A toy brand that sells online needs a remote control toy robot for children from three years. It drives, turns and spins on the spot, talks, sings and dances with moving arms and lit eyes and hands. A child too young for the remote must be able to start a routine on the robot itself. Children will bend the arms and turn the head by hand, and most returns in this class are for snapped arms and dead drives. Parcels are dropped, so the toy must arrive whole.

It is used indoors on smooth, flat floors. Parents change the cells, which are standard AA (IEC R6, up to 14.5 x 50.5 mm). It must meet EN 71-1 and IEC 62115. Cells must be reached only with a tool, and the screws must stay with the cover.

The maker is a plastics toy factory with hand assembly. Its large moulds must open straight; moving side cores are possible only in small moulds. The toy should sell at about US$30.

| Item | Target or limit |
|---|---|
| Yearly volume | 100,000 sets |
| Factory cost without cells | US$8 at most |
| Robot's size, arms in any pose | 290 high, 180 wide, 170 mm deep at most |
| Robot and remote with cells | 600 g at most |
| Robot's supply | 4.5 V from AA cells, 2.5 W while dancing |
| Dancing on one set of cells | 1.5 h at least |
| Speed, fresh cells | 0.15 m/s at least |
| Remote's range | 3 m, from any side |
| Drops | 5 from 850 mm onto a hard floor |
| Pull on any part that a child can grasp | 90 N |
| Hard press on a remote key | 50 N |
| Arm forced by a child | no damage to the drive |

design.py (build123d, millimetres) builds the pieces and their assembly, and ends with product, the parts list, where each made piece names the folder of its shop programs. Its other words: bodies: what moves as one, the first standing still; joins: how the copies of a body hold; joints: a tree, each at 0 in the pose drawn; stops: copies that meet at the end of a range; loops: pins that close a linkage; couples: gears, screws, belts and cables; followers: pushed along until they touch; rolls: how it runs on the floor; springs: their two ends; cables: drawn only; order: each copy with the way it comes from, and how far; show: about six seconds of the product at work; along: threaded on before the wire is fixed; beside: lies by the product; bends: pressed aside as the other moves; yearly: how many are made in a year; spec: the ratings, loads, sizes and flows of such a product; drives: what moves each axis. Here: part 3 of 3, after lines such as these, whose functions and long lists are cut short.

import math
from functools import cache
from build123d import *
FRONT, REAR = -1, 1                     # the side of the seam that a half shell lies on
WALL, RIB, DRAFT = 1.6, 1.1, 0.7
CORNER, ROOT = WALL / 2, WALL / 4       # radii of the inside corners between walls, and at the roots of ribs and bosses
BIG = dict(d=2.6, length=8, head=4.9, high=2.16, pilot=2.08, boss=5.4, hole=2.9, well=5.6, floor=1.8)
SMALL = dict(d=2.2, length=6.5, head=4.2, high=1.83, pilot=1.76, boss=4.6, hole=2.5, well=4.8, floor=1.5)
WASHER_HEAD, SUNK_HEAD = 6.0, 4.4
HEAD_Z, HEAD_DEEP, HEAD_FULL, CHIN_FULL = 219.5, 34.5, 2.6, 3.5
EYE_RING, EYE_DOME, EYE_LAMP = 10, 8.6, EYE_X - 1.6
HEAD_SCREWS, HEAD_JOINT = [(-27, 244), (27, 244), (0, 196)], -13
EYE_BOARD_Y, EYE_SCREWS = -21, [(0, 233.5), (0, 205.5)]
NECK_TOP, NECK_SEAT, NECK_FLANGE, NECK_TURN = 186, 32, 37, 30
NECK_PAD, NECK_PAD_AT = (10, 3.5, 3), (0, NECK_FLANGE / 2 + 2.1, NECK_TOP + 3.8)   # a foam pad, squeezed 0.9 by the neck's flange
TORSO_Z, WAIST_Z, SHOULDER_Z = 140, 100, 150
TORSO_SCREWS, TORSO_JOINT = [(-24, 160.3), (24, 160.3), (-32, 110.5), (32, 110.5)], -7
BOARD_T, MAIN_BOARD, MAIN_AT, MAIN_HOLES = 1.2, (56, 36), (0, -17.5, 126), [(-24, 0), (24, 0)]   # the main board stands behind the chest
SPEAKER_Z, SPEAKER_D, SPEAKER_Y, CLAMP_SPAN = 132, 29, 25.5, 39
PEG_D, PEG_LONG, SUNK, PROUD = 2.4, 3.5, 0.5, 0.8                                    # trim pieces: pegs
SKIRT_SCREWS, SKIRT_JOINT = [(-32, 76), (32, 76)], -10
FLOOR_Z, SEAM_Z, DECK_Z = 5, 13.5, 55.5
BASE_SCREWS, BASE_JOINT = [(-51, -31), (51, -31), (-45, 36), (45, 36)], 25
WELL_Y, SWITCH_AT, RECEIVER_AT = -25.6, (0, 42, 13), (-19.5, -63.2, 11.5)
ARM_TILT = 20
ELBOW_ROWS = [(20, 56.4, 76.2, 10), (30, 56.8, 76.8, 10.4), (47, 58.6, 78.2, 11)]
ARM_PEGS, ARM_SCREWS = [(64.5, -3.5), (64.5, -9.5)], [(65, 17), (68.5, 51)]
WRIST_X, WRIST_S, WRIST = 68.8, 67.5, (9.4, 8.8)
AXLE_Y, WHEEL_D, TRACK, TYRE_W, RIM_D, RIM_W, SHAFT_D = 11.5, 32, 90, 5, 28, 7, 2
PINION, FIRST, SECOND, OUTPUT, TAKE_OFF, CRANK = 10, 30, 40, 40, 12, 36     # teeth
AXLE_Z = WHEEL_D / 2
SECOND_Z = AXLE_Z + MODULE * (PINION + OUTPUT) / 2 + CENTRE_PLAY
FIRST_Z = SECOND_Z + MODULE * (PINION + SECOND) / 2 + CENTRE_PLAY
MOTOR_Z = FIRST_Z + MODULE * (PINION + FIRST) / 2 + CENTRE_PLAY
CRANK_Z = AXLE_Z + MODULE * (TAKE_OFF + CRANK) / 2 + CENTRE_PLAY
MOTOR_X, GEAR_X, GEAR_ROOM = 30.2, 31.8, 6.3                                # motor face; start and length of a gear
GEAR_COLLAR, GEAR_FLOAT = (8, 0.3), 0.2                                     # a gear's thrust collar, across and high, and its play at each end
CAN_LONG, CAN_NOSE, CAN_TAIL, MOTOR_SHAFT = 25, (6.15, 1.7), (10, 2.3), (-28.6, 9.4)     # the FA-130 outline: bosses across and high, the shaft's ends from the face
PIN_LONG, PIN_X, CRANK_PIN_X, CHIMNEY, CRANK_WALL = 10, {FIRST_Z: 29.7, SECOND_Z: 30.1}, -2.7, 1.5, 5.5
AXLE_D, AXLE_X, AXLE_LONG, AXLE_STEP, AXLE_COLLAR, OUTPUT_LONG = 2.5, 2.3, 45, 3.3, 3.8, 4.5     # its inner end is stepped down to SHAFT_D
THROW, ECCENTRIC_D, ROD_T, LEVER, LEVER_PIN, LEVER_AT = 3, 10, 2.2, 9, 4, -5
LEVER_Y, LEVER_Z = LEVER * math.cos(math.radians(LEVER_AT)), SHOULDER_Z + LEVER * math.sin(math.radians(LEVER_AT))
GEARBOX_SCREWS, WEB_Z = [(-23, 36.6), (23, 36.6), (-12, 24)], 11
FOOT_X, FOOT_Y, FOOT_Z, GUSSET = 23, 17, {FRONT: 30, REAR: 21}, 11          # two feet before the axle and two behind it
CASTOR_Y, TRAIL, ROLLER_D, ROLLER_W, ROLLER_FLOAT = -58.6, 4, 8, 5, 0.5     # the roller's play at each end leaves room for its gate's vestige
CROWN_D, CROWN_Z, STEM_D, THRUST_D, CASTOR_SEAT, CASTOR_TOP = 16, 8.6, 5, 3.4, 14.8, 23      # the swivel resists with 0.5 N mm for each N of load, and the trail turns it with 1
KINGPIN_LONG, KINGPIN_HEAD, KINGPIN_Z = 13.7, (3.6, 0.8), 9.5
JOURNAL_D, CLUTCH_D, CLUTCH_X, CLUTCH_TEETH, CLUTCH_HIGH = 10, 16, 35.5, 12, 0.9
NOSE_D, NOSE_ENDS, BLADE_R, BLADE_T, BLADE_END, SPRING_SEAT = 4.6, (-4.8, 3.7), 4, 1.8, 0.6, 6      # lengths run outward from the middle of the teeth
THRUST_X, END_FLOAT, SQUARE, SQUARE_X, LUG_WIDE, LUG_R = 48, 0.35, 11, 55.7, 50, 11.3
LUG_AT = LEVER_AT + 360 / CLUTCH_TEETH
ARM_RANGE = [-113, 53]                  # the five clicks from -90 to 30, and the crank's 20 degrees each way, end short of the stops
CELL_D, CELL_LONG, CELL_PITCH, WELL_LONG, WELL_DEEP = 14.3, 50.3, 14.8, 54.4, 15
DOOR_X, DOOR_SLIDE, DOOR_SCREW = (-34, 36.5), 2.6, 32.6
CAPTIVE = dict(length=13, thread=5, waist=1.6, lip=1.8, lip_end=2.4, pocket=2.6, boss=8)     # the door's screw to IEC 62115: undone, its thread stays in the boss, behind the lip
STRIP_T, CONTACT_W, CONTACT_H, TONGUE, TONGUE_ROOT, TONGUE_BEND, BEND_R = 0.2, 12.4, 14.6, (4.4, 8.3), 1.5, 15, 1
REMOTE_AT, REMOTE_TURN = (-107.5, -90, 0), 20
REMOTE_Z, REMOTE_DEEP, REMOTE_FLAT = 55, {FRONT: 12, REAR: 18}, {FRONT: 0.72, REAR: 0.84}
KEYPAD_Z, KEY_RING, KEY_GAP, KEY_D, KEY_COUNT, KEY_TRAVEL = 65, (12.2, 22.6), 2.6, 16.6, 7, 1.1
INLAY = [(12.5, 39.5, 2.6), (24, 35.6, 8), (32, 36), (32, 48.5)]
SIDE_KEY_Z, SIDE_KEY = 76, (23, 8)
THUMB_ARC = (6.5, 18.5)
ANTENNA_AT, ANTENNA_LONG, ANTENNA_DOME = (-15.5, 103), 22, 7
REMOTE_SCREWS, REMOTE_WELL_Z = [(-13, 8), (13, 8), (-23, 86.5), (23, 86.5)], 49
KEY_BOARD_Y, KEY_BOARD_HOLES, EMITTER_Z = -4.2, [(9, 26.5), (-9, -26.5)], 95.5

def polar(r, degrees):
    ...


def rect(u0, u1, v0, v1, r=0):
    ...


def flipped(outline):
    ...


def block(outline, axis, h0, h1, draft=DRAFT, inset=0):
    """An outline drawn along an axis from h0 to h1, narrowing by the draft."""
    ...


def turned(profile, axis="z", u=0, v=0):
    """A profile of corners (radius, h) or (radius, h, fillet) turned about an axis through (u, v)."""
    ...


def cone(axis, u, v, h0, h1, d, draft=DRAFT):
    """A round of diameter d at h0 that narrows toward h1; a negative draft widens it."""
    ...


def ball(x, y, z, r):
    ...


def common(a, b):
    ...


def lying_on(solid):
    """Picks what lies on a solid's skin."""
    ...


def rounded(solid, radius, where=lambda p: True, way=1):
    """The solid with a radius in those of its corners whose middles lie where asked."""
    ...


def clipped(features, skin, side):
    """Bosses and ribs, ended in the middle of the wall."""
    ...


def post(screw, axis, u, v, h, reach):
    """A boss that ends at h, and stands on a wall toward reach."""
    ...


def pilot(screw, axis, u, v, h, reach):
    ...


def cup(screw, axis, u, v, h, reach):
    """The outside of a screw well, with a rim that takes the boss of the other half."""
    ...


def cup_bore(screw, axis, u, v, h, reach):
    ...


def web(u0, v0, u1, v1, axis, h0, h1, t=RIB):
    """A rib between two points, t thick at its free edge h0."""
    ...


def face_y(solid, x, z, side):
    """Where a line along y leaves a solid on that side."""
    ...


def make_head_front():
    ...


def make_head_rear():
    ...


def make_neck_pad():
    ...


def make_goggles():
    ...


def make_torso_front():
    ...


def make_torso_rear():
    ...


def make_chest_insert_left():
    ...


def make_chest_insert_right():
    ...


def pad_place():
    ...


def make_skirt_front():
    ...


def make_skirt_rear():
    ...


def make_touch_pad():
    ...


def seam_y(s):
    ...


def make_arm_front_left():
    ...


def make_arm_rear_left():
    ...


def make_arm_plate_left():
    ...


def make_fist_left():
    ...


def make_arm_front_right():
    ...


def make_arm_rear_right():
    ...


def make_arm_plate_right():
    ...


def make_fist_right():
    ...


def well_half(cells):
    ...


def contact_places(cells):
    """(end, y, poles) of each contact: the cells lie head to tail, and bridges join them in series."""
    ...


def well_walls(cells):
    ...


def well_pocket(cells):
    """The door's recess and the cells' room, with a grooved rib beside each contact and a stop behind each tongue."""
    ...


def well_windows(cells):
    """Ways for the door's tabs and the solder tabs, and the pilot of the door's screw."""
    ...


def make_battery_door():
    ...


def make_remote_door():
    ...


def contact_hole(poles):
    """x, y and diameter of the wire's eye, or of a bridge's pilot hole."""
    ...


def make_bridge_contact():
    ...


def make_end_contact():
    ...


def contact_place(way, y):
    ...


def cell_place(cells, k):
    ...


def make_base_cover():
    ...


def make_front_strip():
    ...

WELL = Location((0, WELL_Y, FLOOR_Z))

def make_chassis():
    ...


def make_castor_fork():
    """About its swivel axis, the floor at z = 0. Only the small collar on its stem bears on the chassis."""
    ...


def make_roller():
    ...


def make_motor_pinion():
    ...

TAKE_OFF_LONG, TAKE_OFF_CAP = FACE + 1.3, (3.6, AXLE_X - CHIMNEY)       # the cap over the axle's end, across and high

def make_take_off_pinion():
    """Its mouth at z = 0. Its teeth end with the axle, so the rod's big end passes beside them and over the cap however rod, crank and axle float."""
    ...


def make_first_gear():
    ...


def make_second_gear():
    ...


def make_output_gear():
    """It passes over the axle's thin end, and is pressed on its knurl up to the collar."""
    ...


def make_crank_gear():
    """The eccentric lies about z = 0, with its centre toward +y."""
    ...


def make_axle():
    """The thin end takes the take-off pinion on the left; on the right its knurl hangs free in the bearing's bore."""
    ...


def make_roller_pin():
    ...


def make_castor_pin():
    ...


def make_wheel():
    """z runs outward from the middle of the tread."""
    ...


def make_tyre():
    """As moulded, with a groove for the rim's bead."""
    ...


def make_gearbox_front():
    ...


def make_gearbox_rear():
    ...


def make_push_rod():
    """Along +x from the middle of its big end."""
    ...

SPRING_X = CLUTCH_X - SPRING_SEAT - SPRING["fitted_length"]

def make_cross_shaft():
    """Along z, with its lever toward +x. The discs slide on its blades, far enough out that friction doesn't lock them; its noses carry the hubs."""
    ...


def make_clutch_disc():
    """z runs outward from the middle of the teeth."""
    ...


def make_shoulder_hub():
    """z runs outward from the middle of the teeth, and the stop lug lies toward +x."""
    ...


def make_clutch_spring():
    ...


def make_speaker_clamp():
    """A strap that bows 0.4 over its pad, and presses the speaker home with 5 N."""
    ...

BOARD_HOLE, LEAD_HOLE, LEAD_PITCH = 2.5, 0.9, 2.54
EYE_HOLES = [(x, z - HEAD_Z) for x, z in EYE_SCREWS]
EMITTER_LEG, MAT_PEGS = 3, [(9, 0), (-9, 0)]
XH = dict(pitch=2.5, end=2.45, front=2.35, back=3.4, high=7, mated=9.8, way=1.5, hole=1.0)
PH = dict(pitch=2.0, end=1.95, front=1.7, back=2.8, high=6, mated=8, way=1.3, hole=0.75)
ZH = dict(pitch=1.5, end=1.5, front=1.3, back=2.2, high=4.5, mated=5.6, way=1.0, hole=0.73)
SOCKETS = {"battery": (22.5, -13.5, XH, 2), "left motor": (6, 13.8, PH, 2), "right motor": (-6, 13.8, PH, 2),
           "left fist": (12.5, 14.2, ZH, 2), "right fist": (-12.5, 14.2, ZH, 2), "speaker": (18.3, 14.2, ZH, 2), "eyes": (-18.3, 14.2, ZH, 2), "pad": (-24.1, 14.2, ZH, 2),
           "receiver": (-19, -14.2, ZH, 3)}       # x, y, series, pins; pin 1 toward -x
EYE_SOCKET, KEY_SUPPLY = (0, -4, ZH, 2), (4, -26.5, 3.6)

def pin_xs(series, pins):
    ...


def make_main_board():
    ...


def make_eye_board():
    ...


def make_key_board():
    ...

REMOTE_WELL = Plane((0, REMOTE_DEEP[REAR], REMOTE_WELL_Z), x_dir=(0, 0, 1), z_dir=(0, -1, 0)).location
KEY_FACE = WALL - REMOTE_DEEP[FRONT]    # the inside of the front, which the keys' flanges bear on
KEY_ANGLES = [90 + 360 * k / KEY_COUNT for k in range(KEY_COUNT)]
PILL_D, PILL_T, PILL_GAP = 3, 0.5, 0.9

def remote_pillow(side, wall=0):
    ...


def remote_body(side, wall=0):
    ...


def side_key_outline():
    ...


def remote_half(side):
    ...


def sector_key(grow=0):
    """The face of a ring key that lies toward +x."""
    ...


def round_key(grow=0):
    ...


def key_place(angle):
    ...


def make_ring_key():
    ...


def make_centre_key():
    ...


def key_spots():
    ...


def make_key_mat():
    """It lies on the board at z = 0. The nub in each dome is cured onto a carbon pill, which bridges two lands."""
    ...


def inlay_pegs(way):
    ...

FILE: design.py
def make_remote_front():
    skin = remote_pillow(FRONT, WALL / 2)
    with BuildPart() as front:
        add(remote_half(FRONT))
        z, r = THUMB_ARC
        arc = common(Solid.make_torus(r, 1.5, Plane((0, -REMOTE_DEEP[FRONT] + 0.8, z), x_dir=(0, 0, -1), z_dir=(0, 1, 0))), block([(0, z), (-30, z + 15), (-30, z + 30), (30, z + 30), (30, z + 15)], "y", 0.3 - REMOTE_DEEP[FRONT], -20, 0))
        add(arc)
        add(Compound([block(o, "y", -1.2, -20, -DRAFT) for o in (INLAY, flipped(INLAY))]).cut(remote_pillow(FRONT, SUNK)), mode=Mode.SUBTRACT)
        pegs = inlay_pegs(1) + inlay_pegs(-1)
        bosses = [post(SMALL, "y", x, z, 0, -20) for x, z in REMOTE_SCREWS] + [post(SMALL, "y", x, KEYPAD_Z + z, KEY_BOARD_Y, -20) for x, z in KEY_BOARD_HOLES]
        add(clipped(bosses + [cone("y", x, z, y + PEG_LONG + 0.5, -20, PEG_D + 2.4, -DRAFT) for x, z, y in pegs], skin, FRONT))
        holes = [pilot(SMALL, "y", x, z, 0, face_y(remote_pillow(FRONT, WALL), x, z, FRONT) + 0.6) for x, z in REMOTE_SCREWS]
        holes += [pilot(SMALL, "y", x, KEYPAD_Z + z, KEY_BOARD_Y, KEY_BOARD_Y - 5.9) for x, z in KEY_BOARD_HOLES]
        holes += [cone("y", x, z, y + PEG_LONG + 2, -20, PEG_D + 0.06, 0) for x, z, y in pegs]
        holes += [key_place(a) * Solid.extrude(f.translate((0, 0, -1.5)), (0, 0, 5)) for a, f in [(0, round_key(0.15))] + [(a, sector_key(0.15)) for a in KEY_ANGLES]]
        add(holes, mode=Mode.SUBTRACT)
    return front.part


def emitter_rib():
    """It leads the emitter's flange in under its seat and stands behind it, so that a push on the lens doesn't bend the leads"""
    notch = [(y, EMITTER_Z + z) for y, z in ((0, -0.9), (1.3, -0.2), (3.2, -0.15), (3.2, 3), (0, 3))]
    return web(0, EMITTER_Z - 3.5, 0, EMITTER_Z + 2, "y", 0.6, 25, 1.3).cut(block(notch, "x", -2, 2, 0))


def make_remote_rear():
    with BuildPart() as rear:
        add(remote_half(REAR))
        add(clipped([cup(SMALL, "y", x, z, 0, 25) for x, z in REMOTE_SCREWS] + [REMOTE_WELL * wall for wall in well_walls(2)], remote_pillow(REAR, WALL / 3), REAR))
        in_room = lying_on(remote_body(REAR, WALL))
        add(rounded(rear.part, ROOT, lambda p: in_room(p) and (abs(p.X) > well_half(2) + 3.5 or p.Z > EMITTER_Z)), mode=Mode.REPLACE)
        add(common(emitter_rib(), remote_pillow(REAR, WALL / 3)))
        add([REMOTE_WELL * well_pocket(2)] + [REMOTE_WELL * w for w in well_windows(2)] + [cup_bore(SMALL, "y", x, z, 0, 25) for x, z in REMOTE_SCREWS], mode=Mode.SUBTRACT)
    return rear.part


@cache
def make_grip_inlay_left():
    with BuildPart() as inlay:
        add(common(remote_pillow(FRONT, -0.5), block(INLAY, "y", -2.5, -20, DRAFT, 0.05)))
        add(remote_pillow(FRONT, SUNK - 0.06), mode=Mode.SUBTRACT)
        add([cone("y", x, z, y - 0.5, y + PEG_LONG, PEG_D, 0) for x, z, y in inlay_pegs(1)])
    return inlay.part


def make_grip_inlay_right():
    return mirror(make_grip_inlay_left(), Plane.YZ)


def make_side_insert():
    """z runs outward from its back."""
    with BuildPart() as insert:
        add(block(side_key_outline(), "z", 0, 5.4, 1))
        fillet(insert.faces().sort_by(Axis.Z)[-1].edges(), 1)
        add(block(rect(-SIDE_KEY[1] / 2 - 1.2, SIDE_KEY[1] / 2 + 1.2, -6, 6, 1), "z", 0, 1.5, 2))    # flange inside the shells
        add(block(side_key_outline(), "z", -1, 4, 1, 1.3), mode=Mode.SUBTRACT)
    return insert.part


def make_antenna():
    """From the top of its dome."""
    with BuildPart() as antenna:
        add(turned([(0, -WALL - 3.2), (0.8, -WALL - 3.2), (4.3, -WALL - 2.8), (4.3, -WALL - 1.4), (3.4, -WALL - 0.5), (2.75, -WALL - 0.1), (2.75, 0.02), (3.9, 0.15), (3.6, 9, 30), (2.2, ANTENNA_LONG - 4.4, 1.5), (2.9, ANTENNA_LONG, 2.3), (0, ANTENNA_LONG)]))
    return antenna.part


# Bought parts, to their sizes

def tapping(screw):
    long, r, head, high = screw["length"], screw["d"] / 2, screw["head"] / 2, screw["high"]
    with BuildPart() as part:
        add(turned([(0, -long), (0.2, -long), (r, 1.6 * r - long), (r, 0), (head, 0), (head, high * 0.58), (head * 0.67, high), (0, high)]))
        with Locations((0, 0, high)):
            Box(head * 1.1, 0.55, high, mode=Mode.SUBTRACT)
            Box(0.55, head * 1.1, high, mode=Mode.SUBTRACT)
    return part.part


def make_washer_screw():
    with BuildPart() as part:
        add(tapping(SMALL))
        Cylinder(WASHER_HEAD / 2, 0.6, align=(Align.CENTER, Align.CENTER, Align.MIN))
    return part.part


def make_door_screw():
    """Waisted between its head and its thread."""
    r, waist, long = SMALL["d"] / 2, CAPTIVE["waist"] / 2, CAPTIVE["length"]
    start = CAPTIVE["thread"] - long
    with BuildPart() as part:
        add(turned([(0, -long), (0.2, -long), (r, 1.6 * r - long), (r, start), (waist, start), (waist, waist - SUNK_HEAD / 2), (SUNK_HEAD / 2, 0), (0, 0)]))
        Box(2.2, 0.5, 1.4, mode=Mode.SUBTRACT)
        Box(0.5, 2.2, 1.4, mode=Mode.SUBTRACT)
    return part.part


def dowel(long):
    with BuildPart() as pin:
        Cylinder(SHAFT_D / 2, long, align=(Align.CENTER, Align.CENTER, Align.MIN))
        chamfer(pin.edges().filter_by(GeomType.CIRCLE), 0.2)
    return pin.part


def make_motor_case():
    with BuildPart() as case:
        with BuildSketch():
            Circle(10)
            Rectangle(15, 20, mode=Mode.INTERSECT)
        extrude(amount=-CAN_LONG)
        fillet(case.edges(), CORNER)
        add([cone("z", 0, 0, -CAN_LONG - CAN_TAIL[1], -CAN_LONG, CAN_TAIL[0], 0), cone("z", 0, 0, 0, CAN_NOSE[1], CAN_NOSE[0], 0)])
        add([block(rect(7, 9.5, y - 0.75, y + 0.75), "z", -23, -22.7, 0) for y in (1.2, -1.2)])     # terminals
        add(cone("z", 0, 0, *MOTOR_SHAFT, SHAFT_D + 0.04, 0), mode=Mode.SUBTRACT)
    return case.part


def make_motor_shaft():
    with BuildPart() as shaft:
        add(cone("z", 0, 0, *MOTOR_SHAFT, SHAFT_D, 0))
    return shaft.part


def make_cell():
    with BuildPart() as cell:
        add(turned([(0, 0), (CELL_D / 2, 0, 0.5), (CELL_D / 2, CELL_LONG - 1.2, 0.5), (2.55, CELL_LONG - 1.2), (2.55, CELL_LONG), (0, CELL_LONG)]))
    return cell.part


def lamp(d, high, leg=4, bent=0):
    """An LED with its leads cropped to leg; bent: the length of them that is turned toward -y."""
    with BuildPart() as led:
        add(turned([(0, 0), (d / 2 + 0.4, 0), (d / 2 + 0.4, 1), (d / 2, 1), (d / 2, high, d / 2 - 0.1), (0, high)]))
        for x in (LEAD_PITCH / 2, -LEAD_PITCH / 2):
            add(block(rect(x - 0.25, x + 0.25, -0.25, 0.25), "z", 0, -leg, 0))
            if bent:
                add(block(rect(x - 0.25, x + 0.25, -leg - 0.25, -leg + 0.25), "y", 0.25, -bent, 0))
    return led.part


SPEAKER_TAG = (2.5, -11, 3.6)


def make_speaker():
    """Its front at z = 0."""
    r = SPEAKER_D / 2
    with BuildPart() as speaker:
        add(turned([(0, 0.8), (3, 0.8), (r - 1.5, 0.4), (r - 1.5, 0), (r, 0), (r, 2), (8, 3.4), (7, 5.5), (0, 5.5)]))
        add([block(rect(x - 1, x + 1, SPEAKER_TAG[1] - 1, SPEAKER_TAG[1] + 1), "z", 2, SPEAKER_TAG[2], 0) for x in (SPEAKER_TAG[0], -SPEAKER_TAG[0])])
    return speaker.part


def make_receiver():
    """Its leads point up and its lens toward -y, so pins 1 to 3 (OUT, GND, VS) lie from +x to -x."""
    with BuildPart() as receiver:
        Box(6, 4, 7, align=(Align.CENTER, Align.CENTER, Align.MIN))
        add([ball(0, -1.7, 4.5, 2)] + [cone("z", x, 0.5, 7, 10, 0.5, 0) for x in (-LEAD_PITCH, 0, LEAD_PITCH)])
    return receiver.part


SOCKET_WALL, SOCKET_FLOOR, PIN_HIGH = 0.5, 1.2, 3.6


def socket_outline(series, pins):
    half = pin_xs(series, pins)[-1] + series["end"]
    return rect(-half, half, -series["back"], series["front"])


def jst_socket(series, pins):
    """It stands on z = 0. The slot in its back wall takes the plug's key."""
    with BuildPart() as socket:
        add(block(socket_outline(series, pins), "z", 0, series["high"], 0))
        add([block(socket_outline(series, pins), "z", SOCKET_FLOOR, 9, 0, SOCKET_WALL), block(rect(-0.6, 0.6, -5, -1), "z", SOCKET_FLOOR + 1, 9, 0)], mode=Mode.SUBTRACT)
        add([cone("z", x, 0, -BOARD_T - 1.2, PIN_HIGH, series["hole"] - 0.2, 0) for x in pin_xs(series, pins)])
    return socket.part


def jst_plug(series, pins):
    """As it sits in its socket."""
    with BuildPart() as plug:
        add(block(socket_outline(series, pins), "z", SOCKET_FLOOR, series["mated"], 0, SOCKET_WALL - 0.01))
        add([block(socket_outline(series, pins), "z", series["high"] + 0.3, series["mated"], 0), block(rect(-0.5, 0.5, -series["back"], -1), "z", SOCKET_FLOOR + 1.2, series["mated"], 0)])
        add([cone("z", x, 0, PIN_HIGH - 0.4, series["mated"] + 1, series["way"], 0) for x in pin_xs(series, pins)], mode=Mode.SUBTRACT)
        add([cone("z", x, 0, 0, PIN_HIGH, series["hole"] - 0.22, 0) for x in pin_xs(series, pins)], mode=Mode.SUBTRACT)      # its contacts grip the pins
    return plug.part


def make_key_pill():
    with BuildPart() as pill:
        Cylinder(PILL_D / 2, PILL_T, align=(Align.CENTER, Align.CENTER, Align.MIN))
    return pill.part


def make_switch_case():
    """Its face at z = 0, the knob toward -z."""
    with BuildPart() as case:
        with BuildSketch():
            RectangleRounded(19.5, 5.8, 1)
            with GridLocations(15, 1, 2, 1):
                Circle(1.2, mode=Mode.SUBTRACT)
        extrude(amount=0.5)
        Box(10.4, 5.8, 5.5, align=(Align.CENTER, Align.CENTER, Align.MIN))
        add([block(rect(x - 0.2, x + 0.2, -0.7, 0.7), "z", 5, 9, 0) for x in (-3, 0, 3)])
        Box(6.1, 3.1, 6, mode=Mode.SUBTRACT)
    return case.part


def make_switch_knob():
    with BuildPart() as knob:
        add(block(rect(-1.5, 1.5, -1.5, 1.5), "z", -9, 2.98, 0))
    return knob.part


# Places

X, Y, Z = Vector(1, 0, 0), Vector(0, 1, 0), Vector(0, 0, 1)
WAYS = {"left": 1, "right": -1}
ARM = Location((0, 0, SHOULDER_Z), (-ARM_TILT, 0, 0))
REMOTE = Location(REMOTE_AT, (0, 0, REMOTE_TURN))
GEARBOX = Location((0, AXLE_Y, 0))
EYES = Plane((0, EYE_BOARD_Y + BOARD_T, HEAD_Z), x_dir=X, z_dir=-Y).location
SPEAKER = Plane((0, SPEAKER_Y, SPEAKER_Z), x_dir=X, z_dir=-Y).location
KEY_BOARD = REMOTE * Plane((0, KEY_BOARD_Y + BOARD_T, KEYPAD_Z), x_dir=X, z_dir=-Y).location
CELLS = {"robot": (WELL, 3), "remote": (REMOTE * REMOTE_WELL, 2)}
MAIN = Plane(MAIN_AT, x_dir=X, z_dir=Y).location
KEY_MAT = REMOTE * Plane((0, KEY_BOARD_Y, KEYPAD_Z), x_dir=X, z_dir=-Y).location
PLUGS = {name: (MAIN * Pos(x, y, BOARD_T), *kind) for name, (x, y, *kind) in SOCKETS.items()} | {"eye board": (EYES * Pos(*EYE_SOCKET[:2]) * Rot(180, 0, 0), *EYE_SOCKET[2:])}


def along(origin, z_dir, x_dir=None):
    return Plane(origin, x_dir=x_dir, z_dir=z_dir).location


def on_shaft(way, x, z, flip=1):
    return along((way * x, AXLE_Y, z), X * way * flip, Z)


def on_cross_shaft(way, x, angle=LEVER_AT):
    return along((way * x, 0, SHOULDER_Z), X * way, (0, *polar(1, angle)))


def plug_places(*kind):
    return [place for place, *its in PLUGS.values() if its == list(kind)]


def contacts(poles):
    return [place * contact_place(way, y) for place, cells in CELLS.values() for way, y, n in contact_places(cells) if n == poles]


if __name__ == "__main__":
    big, small, washer_screw, door_screw, pin, lamp_3 = tapping(BIG), tapping(SMALL), make_washer_screw(), make_door_screw(), dowel(PIN_LONG), lamp(3, 5.2)
    axle, wheel, tyre, output_gear, second_gear, first_gear = make_axle(), make_wheel(), make_tyre(), make_output_gear(), make_second_gear(), make_first_gear()
    motor_case, motor_shaft, motor_pinion = make_motor_case(), make_motor_shaft(), make_motor_pinion()
    hub, disc, spring, pill = make_shoulder_hub(), make_clutch_disc(), make_clutch_spring(), make_key_pill()
    ph_socket, ph_plug, zh_socket, zh_plug = jst_socket(PH, 2), jst_plug(PH, 2), jst_socket(ZH, 2), jst_plug(ZH, 2)
    bridge, end, cell, ring_key, side_insert = make_bridge_contact(), make_end_contact(), make_cell(), make_ring_key(), make_side_insert()
    here, ways, wrist = Location(), WAYS.values(), seam_y(WRIST_S)
    assembly = Compound(children=[
        here * make_chassis(),  # Chassis-1
        here * make_base_cover(),  # Base cover-1
        here * make_front_strip(),  # Front strip-1
        here * make_skirt_front(),  # Skirt front-1
        here * make_skirt_rear(),  # Skirt rear-1
        pad_place() * make_touch_pad(),  # Touch pad-1
        here * make_torso_front(),  # Torso front-1
        here * make_torso_rear(),  # Torso rear-1
        here * make_chest_insert_left(),  # Chest insert left-1
        here * make_chest_insert_right(),  # Chest insert right-1
        SPEAKER * make_speaker(),  # Speaker-1
        along((0, SPEAKER_Y - 5.5, SPEAKER_Z), -Y, X) * make_speaker_clamp(),  # Speaker clamp-1
        here * make_head_front(),  # Head front-1
        here * make_head_rear(),  # Head rear-1
        along(NECK_PAD_AT, -Y, X) * make_neck_pad(),  # Neck pad-1
        here * make_goggles(),  # Goggles-1

        EYES * make_eye_board(),  # Eye board-1
        *[EYES * Pos(way * EYE_LAMP, 0, BOARD_T + 1) * lamp_3 for way in ways],  # Eye lamp
        ARM * make_arm_front_left(),  # Arm front left-1
        ARM * make_arm_rear_left(),  # Arm rear left-1
        ARM * make_arm_plate_left(),  # Arm plate left-1
        ARM * Pos(WRIST_X, wrist, -WRIST_S) * make_fist_left(),  # Fist left-1
        ARM * make_arm_front_right(),  # Arm front right-1
        ARM * make_arm_rear_right(),  # Arm rear right-1
        ARM * make_arm_plate_right(),  # Arm plate right-1
        ARM * Pos(-WRIST_X, wrist, -WRIST_S) * make_fist_right(),  # Fist right-1
        *[ARM * along((way * WRIST_X, wrist, -60.7), -Z, X) * lamp_3 for way in ways],  # Fist lamp
        *[on_cross_shaft(way, CLUTCH_X, LUG_AT) * hub for way in ways],  # Shoulder hub
        *[on_cross_shaft(way, CLUTCH_X) * disc for way in ways],  # Clutch disc
        *[on_cross_shaft(way, SPRING_X) * spring for way in ways],  # Clutch spring
        on_cross_shaft(1, 0) * make_cross_shaft(),  # Cross shaft-1
        along((0, AXLE_Y - THROW, CRANK_Z), X, (0, LEVER_Y - AXLE_Y + THROW, LEVER_Z - CRANK_Z)) * make_push_rod(),  # Push rod-1
        GEARBOX * make_gearbox_front(),  # Gearbox front-1
        GEARBOX * make_gearbox_rear(),  # Gearbox rear-1
        *[on_shaft(way, MOTOR_X, MOTOR_Z) * motor_case for way in ways],  # Motor case
        *[on_shaft(way, MOTOR_X, MOTOR_Z) * motor_shaft for way in ways],  # Motor rotor
        *[on_shaft(way, GEAR_X + GEAR_COLLAR[1], MOTOR_Z) * motor_pinion for way in ways],  # Motor pinion
        *[on_shaft(way, GEAR_X, FIRST_Z) * first_gear for way in ways],  # First gear
        *[on_shaft(way, GEAR_X + GEAR_ROOM, SECOND_Z, -1) * second_gear for way in ways],  # Second gear
        *[on_shaft(way, GEAR_X, AXLE_Z) * output_gear for way in ways],  # Output gear
        *[on_shaft(way, AXLE_X, AXLE_Z) * axle for way in ways],  # Axle
        *[on_shaft(way, TRACK / 2, AXLE_Z) * wheel for way in ways],  # Wheel
        *[on_shaft(way, TRACK / 2, AXLE_Z) * tyre for way in ways],  # Tyre
        on_shaft(1, CHIMNEY + TAKE_OFF_LONG, AXLE_Z, -1) * make_take_off_pinion(),  # Take-off pinion-1
        on_shaft(1, 0, CRANK_Z) * make_crank_gear(),  # Crank gear-1
        *[on_shaft(way, x, z) * pin for z, x in PIN_X.items() for way in ways],  # Gear pin
        on_shaft(1, CRANK_PIN_X, CRANK_Z) * pin,  # Gear pin-5
        Pos(0, CASTOR_Y, 0) * make_castor_fork(),  # Castor fork-1
        along((0, CASTOR_Y - TRAIL, ROLLER_D / 2), X) * make_roller(),  # Roller-1
        along((-PIN_LONG / 2, CASTOR_Y - TRAIL, ROLLER_D / 2), X) * make_roller_pin(),  # Roller pin-1
        Pos(0, CASTOR_Y, KINGPIN_Z) * make_castor_pin(),  # Castor pin-1
        MAIN * make_main_board(),  # Main board-1
        PLUGS["battery"][0] * jst_socket(XH, 2),  # Battery socket-1
        PLUGS["battery"][0] * jst_plug(XH, 2),  # Battery plug-1
        *[place * ph_socket for place in plug_places(PH, 2)],  # PH socket
        *[place * ph_plug for place in plug_places(PH, 2)],  # PH plug
        *[place * zh_socket for place in plug_places(ZH, 2)],  # ZH socket
        *[place * zh_plug for place in plug_places(ZH, 2)],  # ZH plug
        PLUGS["receiver"][0] * jst_socket(ZH, 3),  # Receiver socket-1
        PLUGS["receiver"][0] * jst_plug(ZH, 3),  # Receiver plug-1
        Location(RECEIVER_AT) * make_receiver(),  # Receiver-1
        Location(SWITCH_AT) * make_switch_case(),  # Switch case-1
        Location(SWITCH_AT) * Pos(1.5, 0, 0) * make_switch_knob(),  # Switch knob-1
        WELL * make_battery_door(),  # Battery door-1
        *[place * bridge for place in contacts(2)],  # Bridge contact
        *[place * end for place in contacts(1)],  # End contact
        *[place * cell_place(cells, k) * cell for place, cells in CELLS.values() for k in range(cells)],  # Cell
        REMOTE * make_remote_front(),  # Remote front-1
        REMOTE * make_remote_rear(),  # Remote rear-1
        REMOTE * REMOTE_WELL * make_remote_door(),  # Remote door-1
        REMOTE * make_grip_inlay_left(),  # Grip inlay left-1
        REMOTE * make_grip_inlay_right(),  # Grip inlay right-1
        *[REMOTE * along((way * 29.45, 0, SIDE_KEY_Z), X * way, Y) * side_insert for way in ways],  # Side insert
        REMOTE * Pos(ANTENNA_AT[0], 0, ANTENNA_AT[1]) * make_antenna(),  # Antenna-1
        REMOTE * Pos(0, 0, EMITTER_Z) * lamp(5, 8.6, EMITTER_LEG, 5.2),  # Emitter-1
        REMOTE * key_place(0) * make_centre_key(),  # Centre key-1
        *[REMOTE * key_place(a) * ring_key for a in KEY_ANGLES],  # Ring key
        KEY_MAT * make_key_mat(),  # Key mat-1
        *[KEY_MAT * Pos(x, y, PILL_GAP) * pill for x, y in key_spots()],  # Key pill
        KEY_BOARD * make_key_board(),  # Key board-1
        *[along((x, HEAD_JOINT + BIG["floor"], z), Y) * big for x, z in HEAD_SCREWS],  # Head screw
        *[along((x, TORSO_JOINT + BIG["floor"], z), Y) * big for x, z in TORSO_SCREWS],  # Torso screw
        *[along((x, SKIRT_JOINT + BIG["floor"], z), Y) * big for x, z in SKIRT_SCREWS],  # Skirt screw
        *[along((x, y, BASE_JOINT - BIG["floor"]), -Z) * big for x, y in BASE_SCREWS],  # Base screw
        *[along((x, AXLE_Y + WALL, z), Y) * big for x, z in GEARBOX_SCREWS],  # Gearbox screw
        *[Pos(way * FOOT_X, AXLE_Y + side * FOOT_Y, FOOT_Z[side] + 1.96) * big for side in (FRONT, REAR) for way in ways],  # Foot screw
        *[ARM * along((way * x, seam_y(s) + SMALL["floor"], -s), Y) * small for way in ways for x, s in ARM_SCREWS],  # Arm screw
        *[EYES * along((x, y, 0), -Z) * small for x, y in EYE_HOLES],  # Eye board screw
        *[MAIN * Pos(x, y, BOARD_T) * small for x, y in MAIN_HOLES],  # Main board screw
        *[Location(SWITCH_AT) * Pos(way * 7.5, 0, 0.5) * small for way in ways],  # Switch screw
        *[along((way * CLAMP_SPAN / 2, SPEAKER_Y - 7, SPEAKER_Z), -Y) * small for way in ways],  # Clamp screw
        *[REMOTE * along((x, SMALL["floor"], z), Y) * small for x, z in REMOTE_SCREWS],  # Remote screw
        *[REMOTE * along((x, KEY_BOARD_Y + BOARD_T, KEYPAD_Z + z), Y) * small for x, z in KEY_BOARD_HOLES],  # Key board screw
        *[on_cross_shaft(way, CLUTCH_X + NOSE_ENDS[1]) * washer_screw for way in ways],  # Hub screw
        *[place * along((DOOR_SCREW, 0, 0), -Z) * door_screw for place, _ in CELLS.values()],  # Door screw
    ])


# The product

WHITE, BLACK, BLUE, PALE = "#ebe6f5 plastic", "#1b1d1c plastic", "clear #1f6fe0 plastic", "#d5d5da plastic"
MOTOR, SWITCH = "130 brushed DC motor 4.5 V 0.4 A, knurled shaft", "slide switch SPDT 30 V 1.5 A, flange holes 15 apart"


def made(material, finish, *names):
    return {name: {"folder": name.lower().replace(" ", "_").replace("-", "_"), "material": material, "finish": finish} for name in names}


def bought(what, *names, **more):
    return {name: {"bought": what, **more} for name in names}


def thread(long, start=0):
    return [{"male": True, "d": SMALL["d"], "pitch": -0.8, "from": [0, 0, -start], "to": [0, 0, -long]}]


def copies(name, *numbers):
    return [f"{name}-{n}" for n in numbers]


def point(place, *at):
    return list((place * Pos(*at)).position)


def way_of(place, *way):
    return list((place * Pos(*way)).position - place.position)


def put(names, way=None, travel=0, **more):
    names = [names] if isinstance(names, str) else names
    return {"put": names, **({"from": list(way), "travel": travel} if way else {}), **more}


def group(name, *steps):
    return {"group": name, "steps": list(steps)}


def hinge(name, on, at, axis=X, **more):
    return {"name": name, "type": "hinge", "on": on, "moves": name, "at": list(at), "axis": list(axis), **more}


def slide(name, on, at, axis, travel, **more):
    return {"name": name, "type": "slide", "on": on, "moves": name, "at": list(at), "axis": list(axis), "range": travel, **more}


def on(body, *points, place=Location()):
    return [(body, *point(place, *p)) for p in points]


def plug(name, pin):
    """From where a lead is crimped in its plug to a point above it."""
    place, series, pins = PLUGS[name]
    return on("head" if name == "eye board" else "base", *[(pin_xs(series, pins)[pin - 1], 0, z) for z in (PIN_HIGH + 0.1, series["mated"] - 0.5, series["mated"] + 1.5)], place=place)


def tab(k):
    """The rim of an end contact's eye: 0 and 1 are the robot's minus and plus, 2 and 3 the remote's."""
    x, y, d = contact_hole(1)
    return on("base", (x, y + d, STRIP_T), place=contacts(1)[k])


def wire(colour, d, points):
    """A lead through points (body, x, y, z), each heading from the one before to the one after."""
    spots = [Vector(p[1:]) for p in points]
    ways = [((spots[min(k + 1, len(spots) - 1)] - p).normalized() if k + 1 < len(spots) else Vector()) + ((p - spots[k - 1]).normalized() if k else Vector()) for k, p in enumerate(spots)]
    return {"d": d, "finish": f"{colour} plastic", "through": [[p[0], list(s), list(w.normalized())] for p, s, w in zip(points, spots, ways)]}


pieces = {
    **made("ABS", WHITE, "Chassis", "Base cover", "Skirt front", "Skirt rear", "Torso front", "Torso rear", "Head front", "Head rear", "Battery door", "Speaker clamp",
           "Cross shaft", "Arm front left", "Arm rear left", "Arm front right", "Arm rear right"),
    **made("ABS", BLACK, "Chest insert left", "Chest insert right", "Arm plate left", "Arm plate right", "Gearbox front", "Gearbox rear", "Remote front", "Remote rear", "Remote door"),
    **made("ABS", PALE, "Centre key", "Ring key", "Side insert", "Grip inlay left", "Grip inlay right"),
    **made("ABS", "#1c4fc4 plastic", "Wheel"),
    **made("PC", BLUE, "Goggles", "Fist left", "Fist right"),
    **made("PC", BLACK, "Front strip"),     # dyed with a black that lets infrared through to the receiver
    **made("acetal (POM)", "white plastic", "Motor pinion", "Second gear", "Take-off pinion", "Push rod", "Shoulder hub"),
    **made("PA6", "#e8e0c8 plastic", "First gear", "Output gear", "Crank gear", "Clutch disc"),
    **made("acetal (POM)", BLACK, "Castor fork", "Roller"),
    **made("TPE", "grey rubber", "Tyre"),
    **made("TPE", BLACK, "Antenna"),
    **made("silicone", "grey rubber", "Key mat"),
    **made("foam", "black rubber", "Neck pad"),
    **made("cold-heading steel C10C", "nickel", "Axle", "Roller pin", "Castor pin"),
    **made("spring steel", "nickel", "Bridge contact", "End contact"),
    **made("stainless steel 304", "stainless steel", "Clutch spring"),
    **made("copper", "copper", "Touch pad"),
    **made("FR4", "green plastic", "Main board", "Key board"),
    **made("FR4", "white plastic", "Eye board"),
    **bought(MOTOR, "Motor case", finish="zinc steel", material="steel", grams=16.7),
    **bought(MOTOR, "Motor rotor", finish="steel", material="steel", grams=0.8),
    **bought(SWITCH, "Switch case", finish="zinc steel", material="steel", grams=1),
    **bought(SWITCH, "Switch knob", finish=BLACK, material="PA6", grams=0.2),
    **bought("speaker 29 mm 8 ohm 0.5 W", "Speaker", finish="zinc steel", material="steel", grams=6),
    **bought("infrared receiver TSOP4838 38 kHz, 2.5 to 5.5 V", "Receiver", finish=BLACK, material="PC", grams=0.4),
    **bought("LED 3", "Eye lamp", "Fist lamp", finish="clear blue"),
    **bought("infrared LED 5 mm 940 nm 100 mA, right-angle leads", "Emitter", finish="clear grey", material="PC", grams=0.25),
    **bought("JST B2B-XH-A socket 3 A", "Battery socket", finish="white plastic", material="PA6", grams=0.25),
    **bought("JST XHP-2 plug 3 A", "Battery plug", finish="white plastic", material="PA6", grams=0.2),
    **bought("JST B2B-PH-K socket 2 A", "PH socket", finish="white plastic", material="PA6", grams=0.15),
    **bought("JST PHR-2 plug 2 A", "PH plug", finish="white plastic", material="PA6", grams=0.12),
    **bought("JST B2B-ZR socket 1 A", "ZH socket", finish="white plastic", material="PA6", grams=0.07),
    **bought("JST ZHR-2 plug 1 A", "ZH plug", finish="white plastic", material="PA6", grams=0.05),
    **bought("JST B3B-ZR socket 1 A", "Receiver socket", finish="white plastic", material="PA6", grams=0.1),
    **bought("JST ZHR-3 plug 1 A", "Receiver plug", finish="white plastic", material="PA6", grams=0.07),
    **bought("conductive carbon pill 3 x 0.5, under 100 ohm", "Key pill", finish="black rubber", material="silicone", grams=0.005),
    **bought("CELL AA", "Cell", grams=23),
    **bought(f"ISO2338 {SHAFT_D}x{PIN_LONG}", "Gear pin"),
    **bought("TAPPING 2.6x8", "Head screw", "Torso screw", "Skirt screw", "Base screw", "Gearbox screw", "Foot screw"),
    **bought("TAPPING 2.2x6.5", "Arm screw", "Eye board screw", "Main board screw", "Switch screw", "Clamp screw", "Remote screw", "Key board screw"),
    **bought("washer-head tapping screw 2.2x6.5", "Hub screw", finish="zinc steel", material="steel", grams=0.3, threads=thread(SMALL["length"])),
    **bought("captive countersunk tapping screw 2.2x13, waisted", "Door screw", finish="zinc steel", material="steel", grams=0.3, threads=thread(CAPTIVE["length"], CAPTIVE["length"] - CAPTIVE["thread"])),
}
for name in ("Bridge contact", "End contact", "Speaker clamp"):
    pieces[name]["flexible"] = True

REMOTE_BACK, ARM_BACK = Vector(way_of(REMOTE, 0, 1, 0)), Vector(way_of(ARM, 0, 1, 0))
SHOULDER = (0, 0, SHOULDER_Z)
KEYS = ["Centre key-1"] + copies("Ring key", *range(1, KEY_COUNT + 1))
PILLS = copies("Key pill", *range(1, len(KEYS) + 1))
SIDES = [(side, way, n) for n, (side, way) in enumerate(WAYS.items(), 1)]
MAIN_SOCKETS = ["Battery socket-1", *copies("PH socket", 1, 2), *copies("ZH socket", 1, 2, 3, 4, 5), "Receiver socket-1"]
MAIN_PLUGS = [name.replace("socket", "plug") for name in MAIN_SOCKETS]

bodies = {
    "base": ["Chassis-1"],
    "head": ["Head front-1", "Head rear-1", "Neck pad-1", "Goggles-1", "Eye board-1", "ZH socket-6", "ZH plug-6", *copies("Eye lamp", 1, 2), *copies("Head screw", 1, 2, 3), *copies("Eye board screw", 1, 2)],
    "crank": ["Crank gear-1"], "rod": ["Push rod-1"], "cross shaft": ["Cross shaft-1", *copies("Clutch spring", 1, 2), *copies("Hub screw", 1, 2)],
    "castor": ["Castor fork-1", "Roller pin-1", "Castor pin-1"], "roller": ["Roller-1"], "switch": ["Switch knob-1"],
    **{f"key {k}": [name] for k, name in enumerate(KEYS, 1)},
}
joints = [
    hinge("head", "base", (0, 0, NECK_TOP), Z, range=[-NECK_TURN, NECK_TURN], holds_by=["Neck pad-1", "Torso rear-1"]),
    hinge("crank", "base", (0, AXLE_Y, CRANK_Z)),
    hinge("rod", "crank", (0, AXLE_Y - THROW, CRANK_Z)),
    hinge("cross shaft", "base", SHOULDER),
    hinge("castor", "base", (0, CASTOR_Y, CASTOR_SEAT), Z),
    hinge("roller", "castor", (0, CASTOR_Y - TRAIL, ROLLER_D / 2)),
    slide("switch", "base", SWITCH_AT, -X, [0, 3], holds_by=["Switch knob-1", "Switch case-1"]),
    *[slide(f"key {k}", "base", point(REMOTE, x, KEY_FACE, KEYPAD_Z + z), REMOTE_BACK, [0, KEY_TRAVEL]) for k, (x, z) in enumerate(key_spots(), 1)],
]
joins = [
    ["Take-off pinion-1", "Axle-1", "press"], ["Roller pin-1", "Castor fork-1", "press"], ["Castor pin-1", "Castor fork-1", "press"],
    ["Touch pad-1", "Skirt front-1", "glue"], ["Neck pad-1", "Head rear-1", "glue"], ["Receiver-1", "Chassis-1", "glue"], ["Emitter-1", "Key board-1", "solder"],
    ["Key mat-1", "Key board-1", "press"], *[["Key mat-1", name, "overmould"] for name in PILLS],
    *[[name, "Main board-1", "solder"] for name in MAIN_SOCKETS], ["ZH socket-6", "Eye board-1", "solder"],
    *[[*pair, "press"] for pair in zip(MAIN_PLUGS, MAIN_SOCKETS)], ["ZH plug-6", "ZH socket-6", "press"],
]
couples = [{"follows": "crank", "drive": "left wheel", "ratio": -TAKE_OFF / CRANK, "between": ["Crank gear-1", "Take-off pinion-1"]}]
stops = [{"joint": "head", "at": at, "between": ["Head front-1", "Torso front-1"]} for at in (-NECK_TURN, NECK_TURN)]
stops += [{"joint": f"key {k}", "at": KEY_TRAVEL, "between": [name, "Key board-1"]} for k, name in enumerate(KEYS, 1)]
followers, springs, drives = [], [], []
for side, way, n in SIDES:
    bodies |= {
        f"{side} wheel": [f"Axle-{n}", f"Output gear-{n}", f"Wheel-{n}", f"Tyre-{n}"] + ["Take-off pinion-1"] * (way > 0),
        f"{side} second gear": [f"Second gear-{n}"], f"{side} first gear": [f"First gear-{n}"], f"{side} rotor": [f"Motor rotor-{n}", f"Motor pinion-{n}"],
        f"{side} clutch": [f"Clutch disc-{n}"],
        f"{side} arm": [f"Arm front {side}-1", f"Arm rear {side}-1", f"Arm plate {side}-1", f"Fist {side}-1", f"Fist lamp-{n}", f"Shoulder hub-{n}", *copies("Arm screw", 2 * n - 1, 2 * n)],
    }
    joints += [hinge(f"{side} {name}", "base", (way * (GEAR_X + 3), AXLE_Y, z)) for name, z in (("wheel", AXLE_Z), ("second gear", SECOND_Z), ("first gear", FIRST_Z), ("rotor", MOTOR_Z))]
    joints += [hinge(f"{side} arm", "cross shaft", (way * (THRUST_X + 2), 0, SHOULDER_Z), range=ARM_RANGE, holds_by=[f"Clutch disc-{n}", f"Shoulder hub-{n}"]),
               slide(f"{side} clutch", "cross shaft", (way * CLUTCH_X, 0, SHOULDER_Z), X * -way, [0, CLUTCH_HIGH + 0.1])]
    couples += [{"follows": f"{side} second gear", "drive": f"{side} wheel", "ratio": -OUTPUT / PINION, "between": [f"Second gear-{n}", f"Output gear-{n}"]},
                {"follows": f"{side} first gear", "drive": f"{side} second gear", "ratio": -SECOND / PINION, "between": [f"First gear-{n}", f"Second gear-{n}"]},
                {"follows": f"{side} rotor", "drive": f"{side} first gear", "ratio": -FIRST / PINION, "between": [f"Motor pinion-{n}", f"First gear-{n}"]}]
    joins += [[f"{name}-{n}", f"Axle-{n}", "press"] for name in ("Output gear", "Wheel")]
    joins += [[f"Tyre-{n}", f"Wheel-{n}", "press"]]      # stretched on over the bead
    joins += [[f"Motor pinion-{n}", f"Motor rotor-{n}", "press"], [f"Chest insert {side}-1", "Torso front-1", "glue"],
              [f"Arm plate {side}-1", f"Arm front {side}-1", "glue"], [f"Grip inlay {side}-1", "Remote front-1", "glue"],
              [f"Eye lamp-{n}", "Eye board-1", "solder"], [f"Fist lamp-{n}", f"Arm front {side}-1", "glue"]]
    stops += [{"joint": f"{side} arm", "at": at, "between": [f"Shoulder hub-{n}", "Torso front-1"]} for at in ARM_RANGE]
    followers += [{"joint": f"{side} clutch", "between": [f"Clutch disc-{n}", f"Shoulder hub-{n}"], "toward": -1}]
    springs += [{"copy": f"Clutch spring-{n}", "from": ["cross shaft", [way * SPRING_X, 0, SHOULDER_Z]], "to": [f"{side} clutch", [way * (CLUTCH_X - SPRING_SEAT), 0, SHOULDER_Z]]}]
    # 145 rpm free and 0.06 N m stalled at the wheel, on 4.5 V; 0.21 m/s on the floor
    drives += [{"joint": f"{side} wheel", "by": [f"Motor case-{n}", f"Motor rotor-{n}"], "rated": 0.02, "peak": 0.06, "speed": 870}]


def train_steps(side, way, n):
    """A side's gears slide into mesh in a nest, and drop into the case together. The left side has the crank too."""
    shafts = [group(f"{side} second gear", put(f"Gear pin-{n + 2}"), put(f"Second gear-{n}", X * way, 10)), put(f"@{side} second gear", X * way, 10),
              group(f"{side} first gear", put(f"Gear pin-{n}"), put(f"First gear-{n}", X * way, 10)), put(f"@{side} first gear", X * -way, 10),
              group(f"{side} motor", put([f"Motor case-{n}", f"Motor rotor-{n}"]), put(f"Motor pinion-{n}", X * way, 10)), put(f"@{side} motor", X * -way, 4)]
    crank = [put("Take-off pinion-1", -X, 6), group("crank", put("Gear pin-5"), put("Crank gear-1", X, 10), put("Push rod-1", -X, 8)), put("@crank", -X, 10)]
    return [group(f"{side} train", put(f"Axle-{n}"), put(f"Output gear-{n}", X * -way, 36), *shafts, *crank * (way > 0)), put(f"@{side} train", Y, 25)]


def shoulder_steps(side, way, n):
    """The clutch is screwed onto the cross shaft; then its hub is laid in the arm's front, and the arm is closed."""
    return [*[put(f"{name}-{n}", X * way, travel) for name, travel in (("Clutch spring", 25), ("Clutch disc", 15), ("Shoulder hub", 10), ("Hub screw", 30))],
            group(f"{side} arm", put(f"Arm front {side}-1"), put(f"Arm plate {side}-1", -ARM_BACK, 15), put([f"Fist {side}-1", f"Fist lamp-{n}"], ARM_BACK, 35)),
            put(f"@{side} arm", -ARM_BACK, 35), put(f"Arm rear {side}-1", ARM_BACK, 35), put(copies("Arm screw", 2 * n - 1, 2 * n), ARM_BACK, 25)]


order = [
    put("Chassis-1"),
    put([*copies("Bridge contact", 1, 2), *copies("End contact", 1, 2)], -Z, 25),
    put(["Switch case-1", "Switch knob-1"], Z, 25), put(copies("Switch screw", 1, 2), Z, 15),
    group("castor", put("Castor fork-1"), put("Roller-1", -Z, 10), put("Roller pin-1", X, 12)), put("@castor", -Z, 20), put("Castor pin-1", Z, 20),
    group("gearbox", put("Gearbox front-1"), *[step for one in SIDES for step in train_steps(*one)], put("Gearbox rear-1", Y, 25), put(copies("Gearbox screw", 1, 2, 3), Y, 25),
          *[step for side, way, n in SIDES for step in (group(f"{side} wheel", put(f"Wheel-{n}"), put(f"Tyre-{n}", X * way, 10)), put(f"@{side} wheel", X * way, 12))]),
    put("@gearbox", Z, 35), put(copies("Foot screw", 1, 2, 3, 4), Z, 45),
    put("Receiver-1", Z, 20), put("Front strip-1", Z, 20),
    put("Base cover-1", Z, 150), put(copies("Base screw", 1, 2, 3, 4), -Z, 25),
    group("skirt front", put("Skirt front-1"), put("Touch pad-1", Y, 45)), put("@skirt front", -Y, 60), put("Skirt rear-1", Y, 60), put(copies("Skirt screw", 1, 2), Y, 60),
    group("shoulders", put("Cross shaft-1"), *[step for one in SIDES for step in shoulder_steps(*one)]),
    group("main board", put("Main board-1"), put(MAIN_SOCKETS, Y, 10)),
    # The torso's front lies face down and takes the board and the shoulders. As it goes onto the waist, the rod's eye is sprung aside and let onto the lever's pin.
    group("torso front", put("Torso front-1"), put(["Chest insert left-1", "Chest insert right-1"], -Y, 20), put("@main board", Y, 30), put(copies("Main board screw", 1, 2), Y, 30), put("@shoulders", Y, 60)),
    put("@torso front", -Y, 70, aside={"Push rod-1": [-ROD_T - 0.6, 0, 0]}), put(MAIN_PLUGS, Y, 35),
    group("torso rear", put("Torso rear-1"), put("Speaker-1", -Y, 35), put("Speaker clamp-1", -Y, 35), put(copies("Clamp screw", 1, 2), -Y, 35)),
    put("@torso rear", Y, 50), put(copies("Torso screw", 1, 2, 3, 4), Y, 50),
    group("eye board", put("Eye board-1"), put(copies("Eye lamp", 1, 2), -Y, 10), put("ZH socket-6", Y, 10)),
    group("face", put("Head front-1"), put("Goggles-1", Y, 40), put("@eye board", Y, 35), put(copies("Eye board screw", 1, 2), Y, 35)),
    put("@face", -Y, 45), put("ZH plug-6", Y, 30), group("head rear", put("Head rear-1"), put("Neck pad-1", -Y, 40)), put("@head rear", Y, 50), put(copies("Head screw", 1, 2, 3), Y, 55),
    put(copies("Cell", 1, 2, 3), -Z, 25), put("Battery door-1", path=[[DOOR_SLIDE - 0.05, 0, 0], [0, 0, -15]]), put("Door screw-1", -Z, 15),
    group("remote", put("Remote front-1"), put(["Grip inlay left-1", "Grip inlay right-1"], -REMOTE_BACK, 15), put(KEYS, REMOTE_BACK, 20),
          group("key board", put("Key board-1"), put("Emitter-1", REMOTE_BACK, 10), group("key mat", put("Key mat-1"), put(PILLS, REMOTE_BACK, 5)), put("@key mat", -REMOTE_BACK, 10)),
          put("@key board", REMOTE_BACK, 15),
          put(copies("Key board screw", 1, 2), REMOTE_BACK, 15), put(["Antenna-1", *copies("Side insert", 1, 2)], REMOTE_BACK, 15),
          group("remote rear", put("Remote rear-1"), put(["Bridge contact-3", *copies("End contact", 3, 4)], REMOTE_BACK, 25)),
          put("@remote rear", REMOTE_BACK, 20), put(copies("Remote screw", 1, 2, 3, 4), REMOTE_BACK, 30), put(copies("Cell", 4, 5), REMOTE_BACK, 25),
          put("Remote door-1", path=[[0, 0, DOOR_SLIDE - 0.05], list(REMOTE_BACK * 15)]), put("Door screw-2", REMOTE_BACK, 15)),
    put("@remote", Z, 50),
]

# Rails. Robot: 4.5 V from three AA cells, 1.1 A with both motors stalled and the speaker on, through the slide switch, J1 and a 1.5 A resettable fuse;
#   3.3 V from it by U3, 30 mA, for controller, memory, touch chip and receiver. Remote: 3 V from two AA cells, 40 mA while a key is down, through a 0.2 A resettable fuse.
# On both boards a P-channel MOSFET behind the fuse blocks reversed cells.
# The slide switch is the only stop: it breaks the plus lead, and so cuts both motors. There are no brakes, encoders or fans.
# Left motor, 0.4 A stalled: bridge Q10-Q13 (4 A) with gate drivers Q18 and Q19, shunt R8, J2, 26 AWG pair. Right motor: bridge Q14-Q17 with Q20 and Q21, shunt R9, J3, 26 AWG pair.
#   Zener D2 takes what the motors generate when the robot is pushed along with its switch off.
#   The controller reads both shunts, and turns a bridge off after a second over 0.3 A. The left motor also works the arms, about 1 % of its stall torque, which its pulse width makes up.
# Speaker: Q3, J4, a pair with slack for the open torso. Eye lamps: Q1, R18, J5, pair through the neck to the eye board. Fist lamps: Q2, J6 and J7, a pair through each shoulder hub.
# Touch pad: U4, J8, one lead. Infrared receiver: controller pin PB0, J9, three leads (white to OUT, black to GND, red to VS). The remote's emitter and keys sit on its own board.
# The base's leads rise through the waist, and all are plugged in while the torso's back is off. Hot melt relieves each soldered end, and is not drawn
POWER, SIGNAL = 1.1, 0.8                # 26 and 30 AWG over their insulation
ELBOW_X = sum(ELBOW_ROWS[1][1:3]) / 2
SWITCH_Y, SWITCH_TOP, UNDER_WEB = SWITCH_AT[1], SWITCH_AT[2] + 8.6, (FLOOR_Z + WALL + WEB_Z) / 2
cables = [
    wire("red", POWER, tab(1) + on("base", (26, -17, 27.5), (16, -10, 27), (13, -2.5, 25.5), (12.5, 3.5, 15), (12, AXLE_Y, UNDER_WEB), (9, 22, 11), (2, 33, 20), (0, SWITCH_Y - 0.7, SWITCH_TOP))),
    wire("red", POWER, on("base", (3, SWITCH_Y - 0.7, SWITCH_TOP), (5, 33, 20), (11, 22, 11), (14, AXLE_Y, UNDER_WEB), (15, 4, 15), (16, -1, 29), (16, -7, 50), (15, -4, 80), (15.5, 3, WAIST_Z), (21.5, 2.5, 124), (21.25, -0.5, 136)) + plug("battery", 1)[::-1]),
    wire("black", POWER, tab(0) + on("base", (-25, -34, 31), (-12, -24, 37), (10, -14, 54), (16.5, -5, 80), (17, 2.5, WAIST_Z), (23.5, 2.5, 124), (23.75, -0.5, 136)) + plug("battery", 2)[::-1]),
    wire("yellow", SIGNAL, plug("pad", 1) + on("base", (-23, -5.5, 110), (-16, -6, WAIST_Z + 2), (-12, -9, 93)) + on("base", (-3, 5, 5), (0, 5, 0.4), place=pad_place())),
    wire("black", POWER, tab(2) + on("base", (4.5, -5, 27), (5.5, -8, 33.5), place=REMOTE) + on("base", (KEY_SUPPLY[0] + KEY_SUPPLY[2] / 2, KEY_SUPPLY[1], BOARD_T + 0.2), place=KEY_BOARD)),
    wire("red", POWER, tab(3) + on("base", (-7, -5.5, 27), (-1, -8, 34), place=REMOTE) + on("base", (KEY_SUPPLY[0] - KEY_SUPPLY[2] / 2, KEY_SUPPLY[1], BOARD_T + 0.2), place=KEY_BOARD)),
]
for pin, colour in ((1, "white"), (2, "black"), (3, "red")):
    x, y, z = RECEIVER_AT[0] - (pin - 2) * LEAD_PITCH, RECEIVER_AT[1] + 0.8, RECEIVER_AT[2] + 9.5
    dx = pin - 2
    cables.append(wire(colour, SIGNAL, plug("receiver", pin) + on("base", (-19 + dx, -3.5, 136), (-19 + dx, 2, 122), (-16 + dx, 2, WAIST_Z), (-16 + dx, -12, 58), (-19, -42, 33 + 1.5 * dx), (x, -56, 27), (x, y + 1, z + 2.2), (x, y, z))))
for pin, k, colour in ((1, -1, "red"), (2, 1, "black")):
    dx = k * 0.6
    cables += [
        wire(colour, SIGNAL, plug("speaker", pin) + on("base", (21 + dx, -4, 113), (27 + dx, 5, 120), (25, 11 + dx, 134), (15, 11 + dx, 134), (9 + dx, 12, 123)) + on("base", (k * SPEAKER_TAG[0] + 1.5, SPEAKER_TAG[1], 8), (k * SPEAKER_TAG[0], *SPEAKER_TAG[1:]), place=SPEAKER)),
        wire(colour, SIGNAL, plug("eyes", pin) + on("base", (-17 + dx, -5, 115), (-13 + dx, -5, 128), (-11 + dx, -9, 143), (-9 + dx, -9, 158), (-9 + dx, 2, 174))
             + on("head", (-10 + dx, 1, 200), (-6 + dx, -4, 212)) + plug("eye board", pin)[::-1]),
    ]
    for side, way, n in SIDES:
        hub_place, arm, lead = on_cross_shaft(way, CLUTCH_X, LUG_AT), f"{side} arm", WRIST_X + k * LEAD_PITCH / 2
        rise = 67 + k * way
        cables += [
            wire(colour, POWER, plug(f"{side} motor", pin) + on("base", (way * 6 + k, -2.5, 109), (way * 7 + k * 0.7, -1, WAIST_Z - 4), (way * 7.35 + k * 0.7, 6, rise + 12), (way * 7.35, AXLE_Y + k * way * 1.2 - 0.5, rise), (way * 7.35, AXLE_Y + k * way * 1.2, MOTOR_Z + 9.5))),
            wire(colour, SIGNAL, plug(f"{side} fist", pin) + on("base", (way * 13 + dx, -4.5, 115), (way * 17 + dx, -3 + dx, 125), (way * 26, -3 + dx, 133), (way * 33, dx, 120), (way * 39.5, 2 + dx, 128))      # a loop of 20 for the swing
                 + on(arm, *[(k * 0.45, -way * y, z) for y, z in ((9, 7), (3.2, 7.8), (0, 11.4), (0, 21.5))], place=hub_place)
                 + on(arm, *[(way * x, y, -s) for x, y, s in ((68, 1.5 + dx, 6), (71, seam_y(17) + dx, 17), (ELBOW_X + dx, seam_y(30) - 0.3, 30), (WRIST_X + k * 2.5, seam_y(40), 40), (WRIST_X + k * 6.6, seam_y(50) - 1.5, 50), (lead + k * 3, seam_y(57) - 2, 55.8), (lead, seam_y(WRIST_S), 57.4))], place=ARM)),
        ]

product = {
    "name": "Remote control toy robot",
    "yearly": 100000,
    "pieces": pieces, "bodies": bodies, "joins": joins, "joints": joints, "stops": stops, "couples": couples, "followers": followers, "springs": springs, "drives": drives,
    "loops": [{"between": ["rod", "cross shaft"], "at": [0, LEVER_Y, LEVER_Z], "axis": [1, 0, 0]}],
    "bends": [["Key mat-1", name] for name in KEYS],
    "rolls": {"along": [0, -1, 0], "wheels": [["left wheel", "Tyre-1"], ["right wheel", "Tyre-2"], ["roller", "Roller-1"]]},
    "beside": ["Remote front-1", "Remote rear-1"],
    "cables": cables,
    "order": order,
    "show": [{"move": {"key 1": KEY_TRAVEL}, "seconds": 0.2}, {"move": {"key 1": 0}, "light": True, "seconds": 0.2},
             {"move": {"roll": 20, "castor": 180}, "light": True, "seconds": 0.2, "steady": True},
             {"move": {"roll": 300}, "light": True, "seconds": 1.4, "steady": True},
             {"move": {"head": NECK_TURN, "left arm": -60}, "light": True, "seconds": 0.9},
             {"move": {"head": -NECK_TURN, "left arm": 30, "right arm": -60}, "light": True, "seconds": 1.1},
             {"move": {"head": 0, "left arm": 0, "right arm": 0}, "light": True, "seconds": 0.7},
             {"move": {"roll": 280, "castor": 0}, "light": True, "seconds": 0.2, "steady": True},
             {"move": {"roll": 0}, "light": True, "seconds": 1.4, "steady": True}],
    # volts and watts are the robot's while it dances; the remote runs on 3 V of its own
    "spec": {"grams": 510, "volts": 4.5, "watts": 2.5, "size": [None, None, 260]},
}
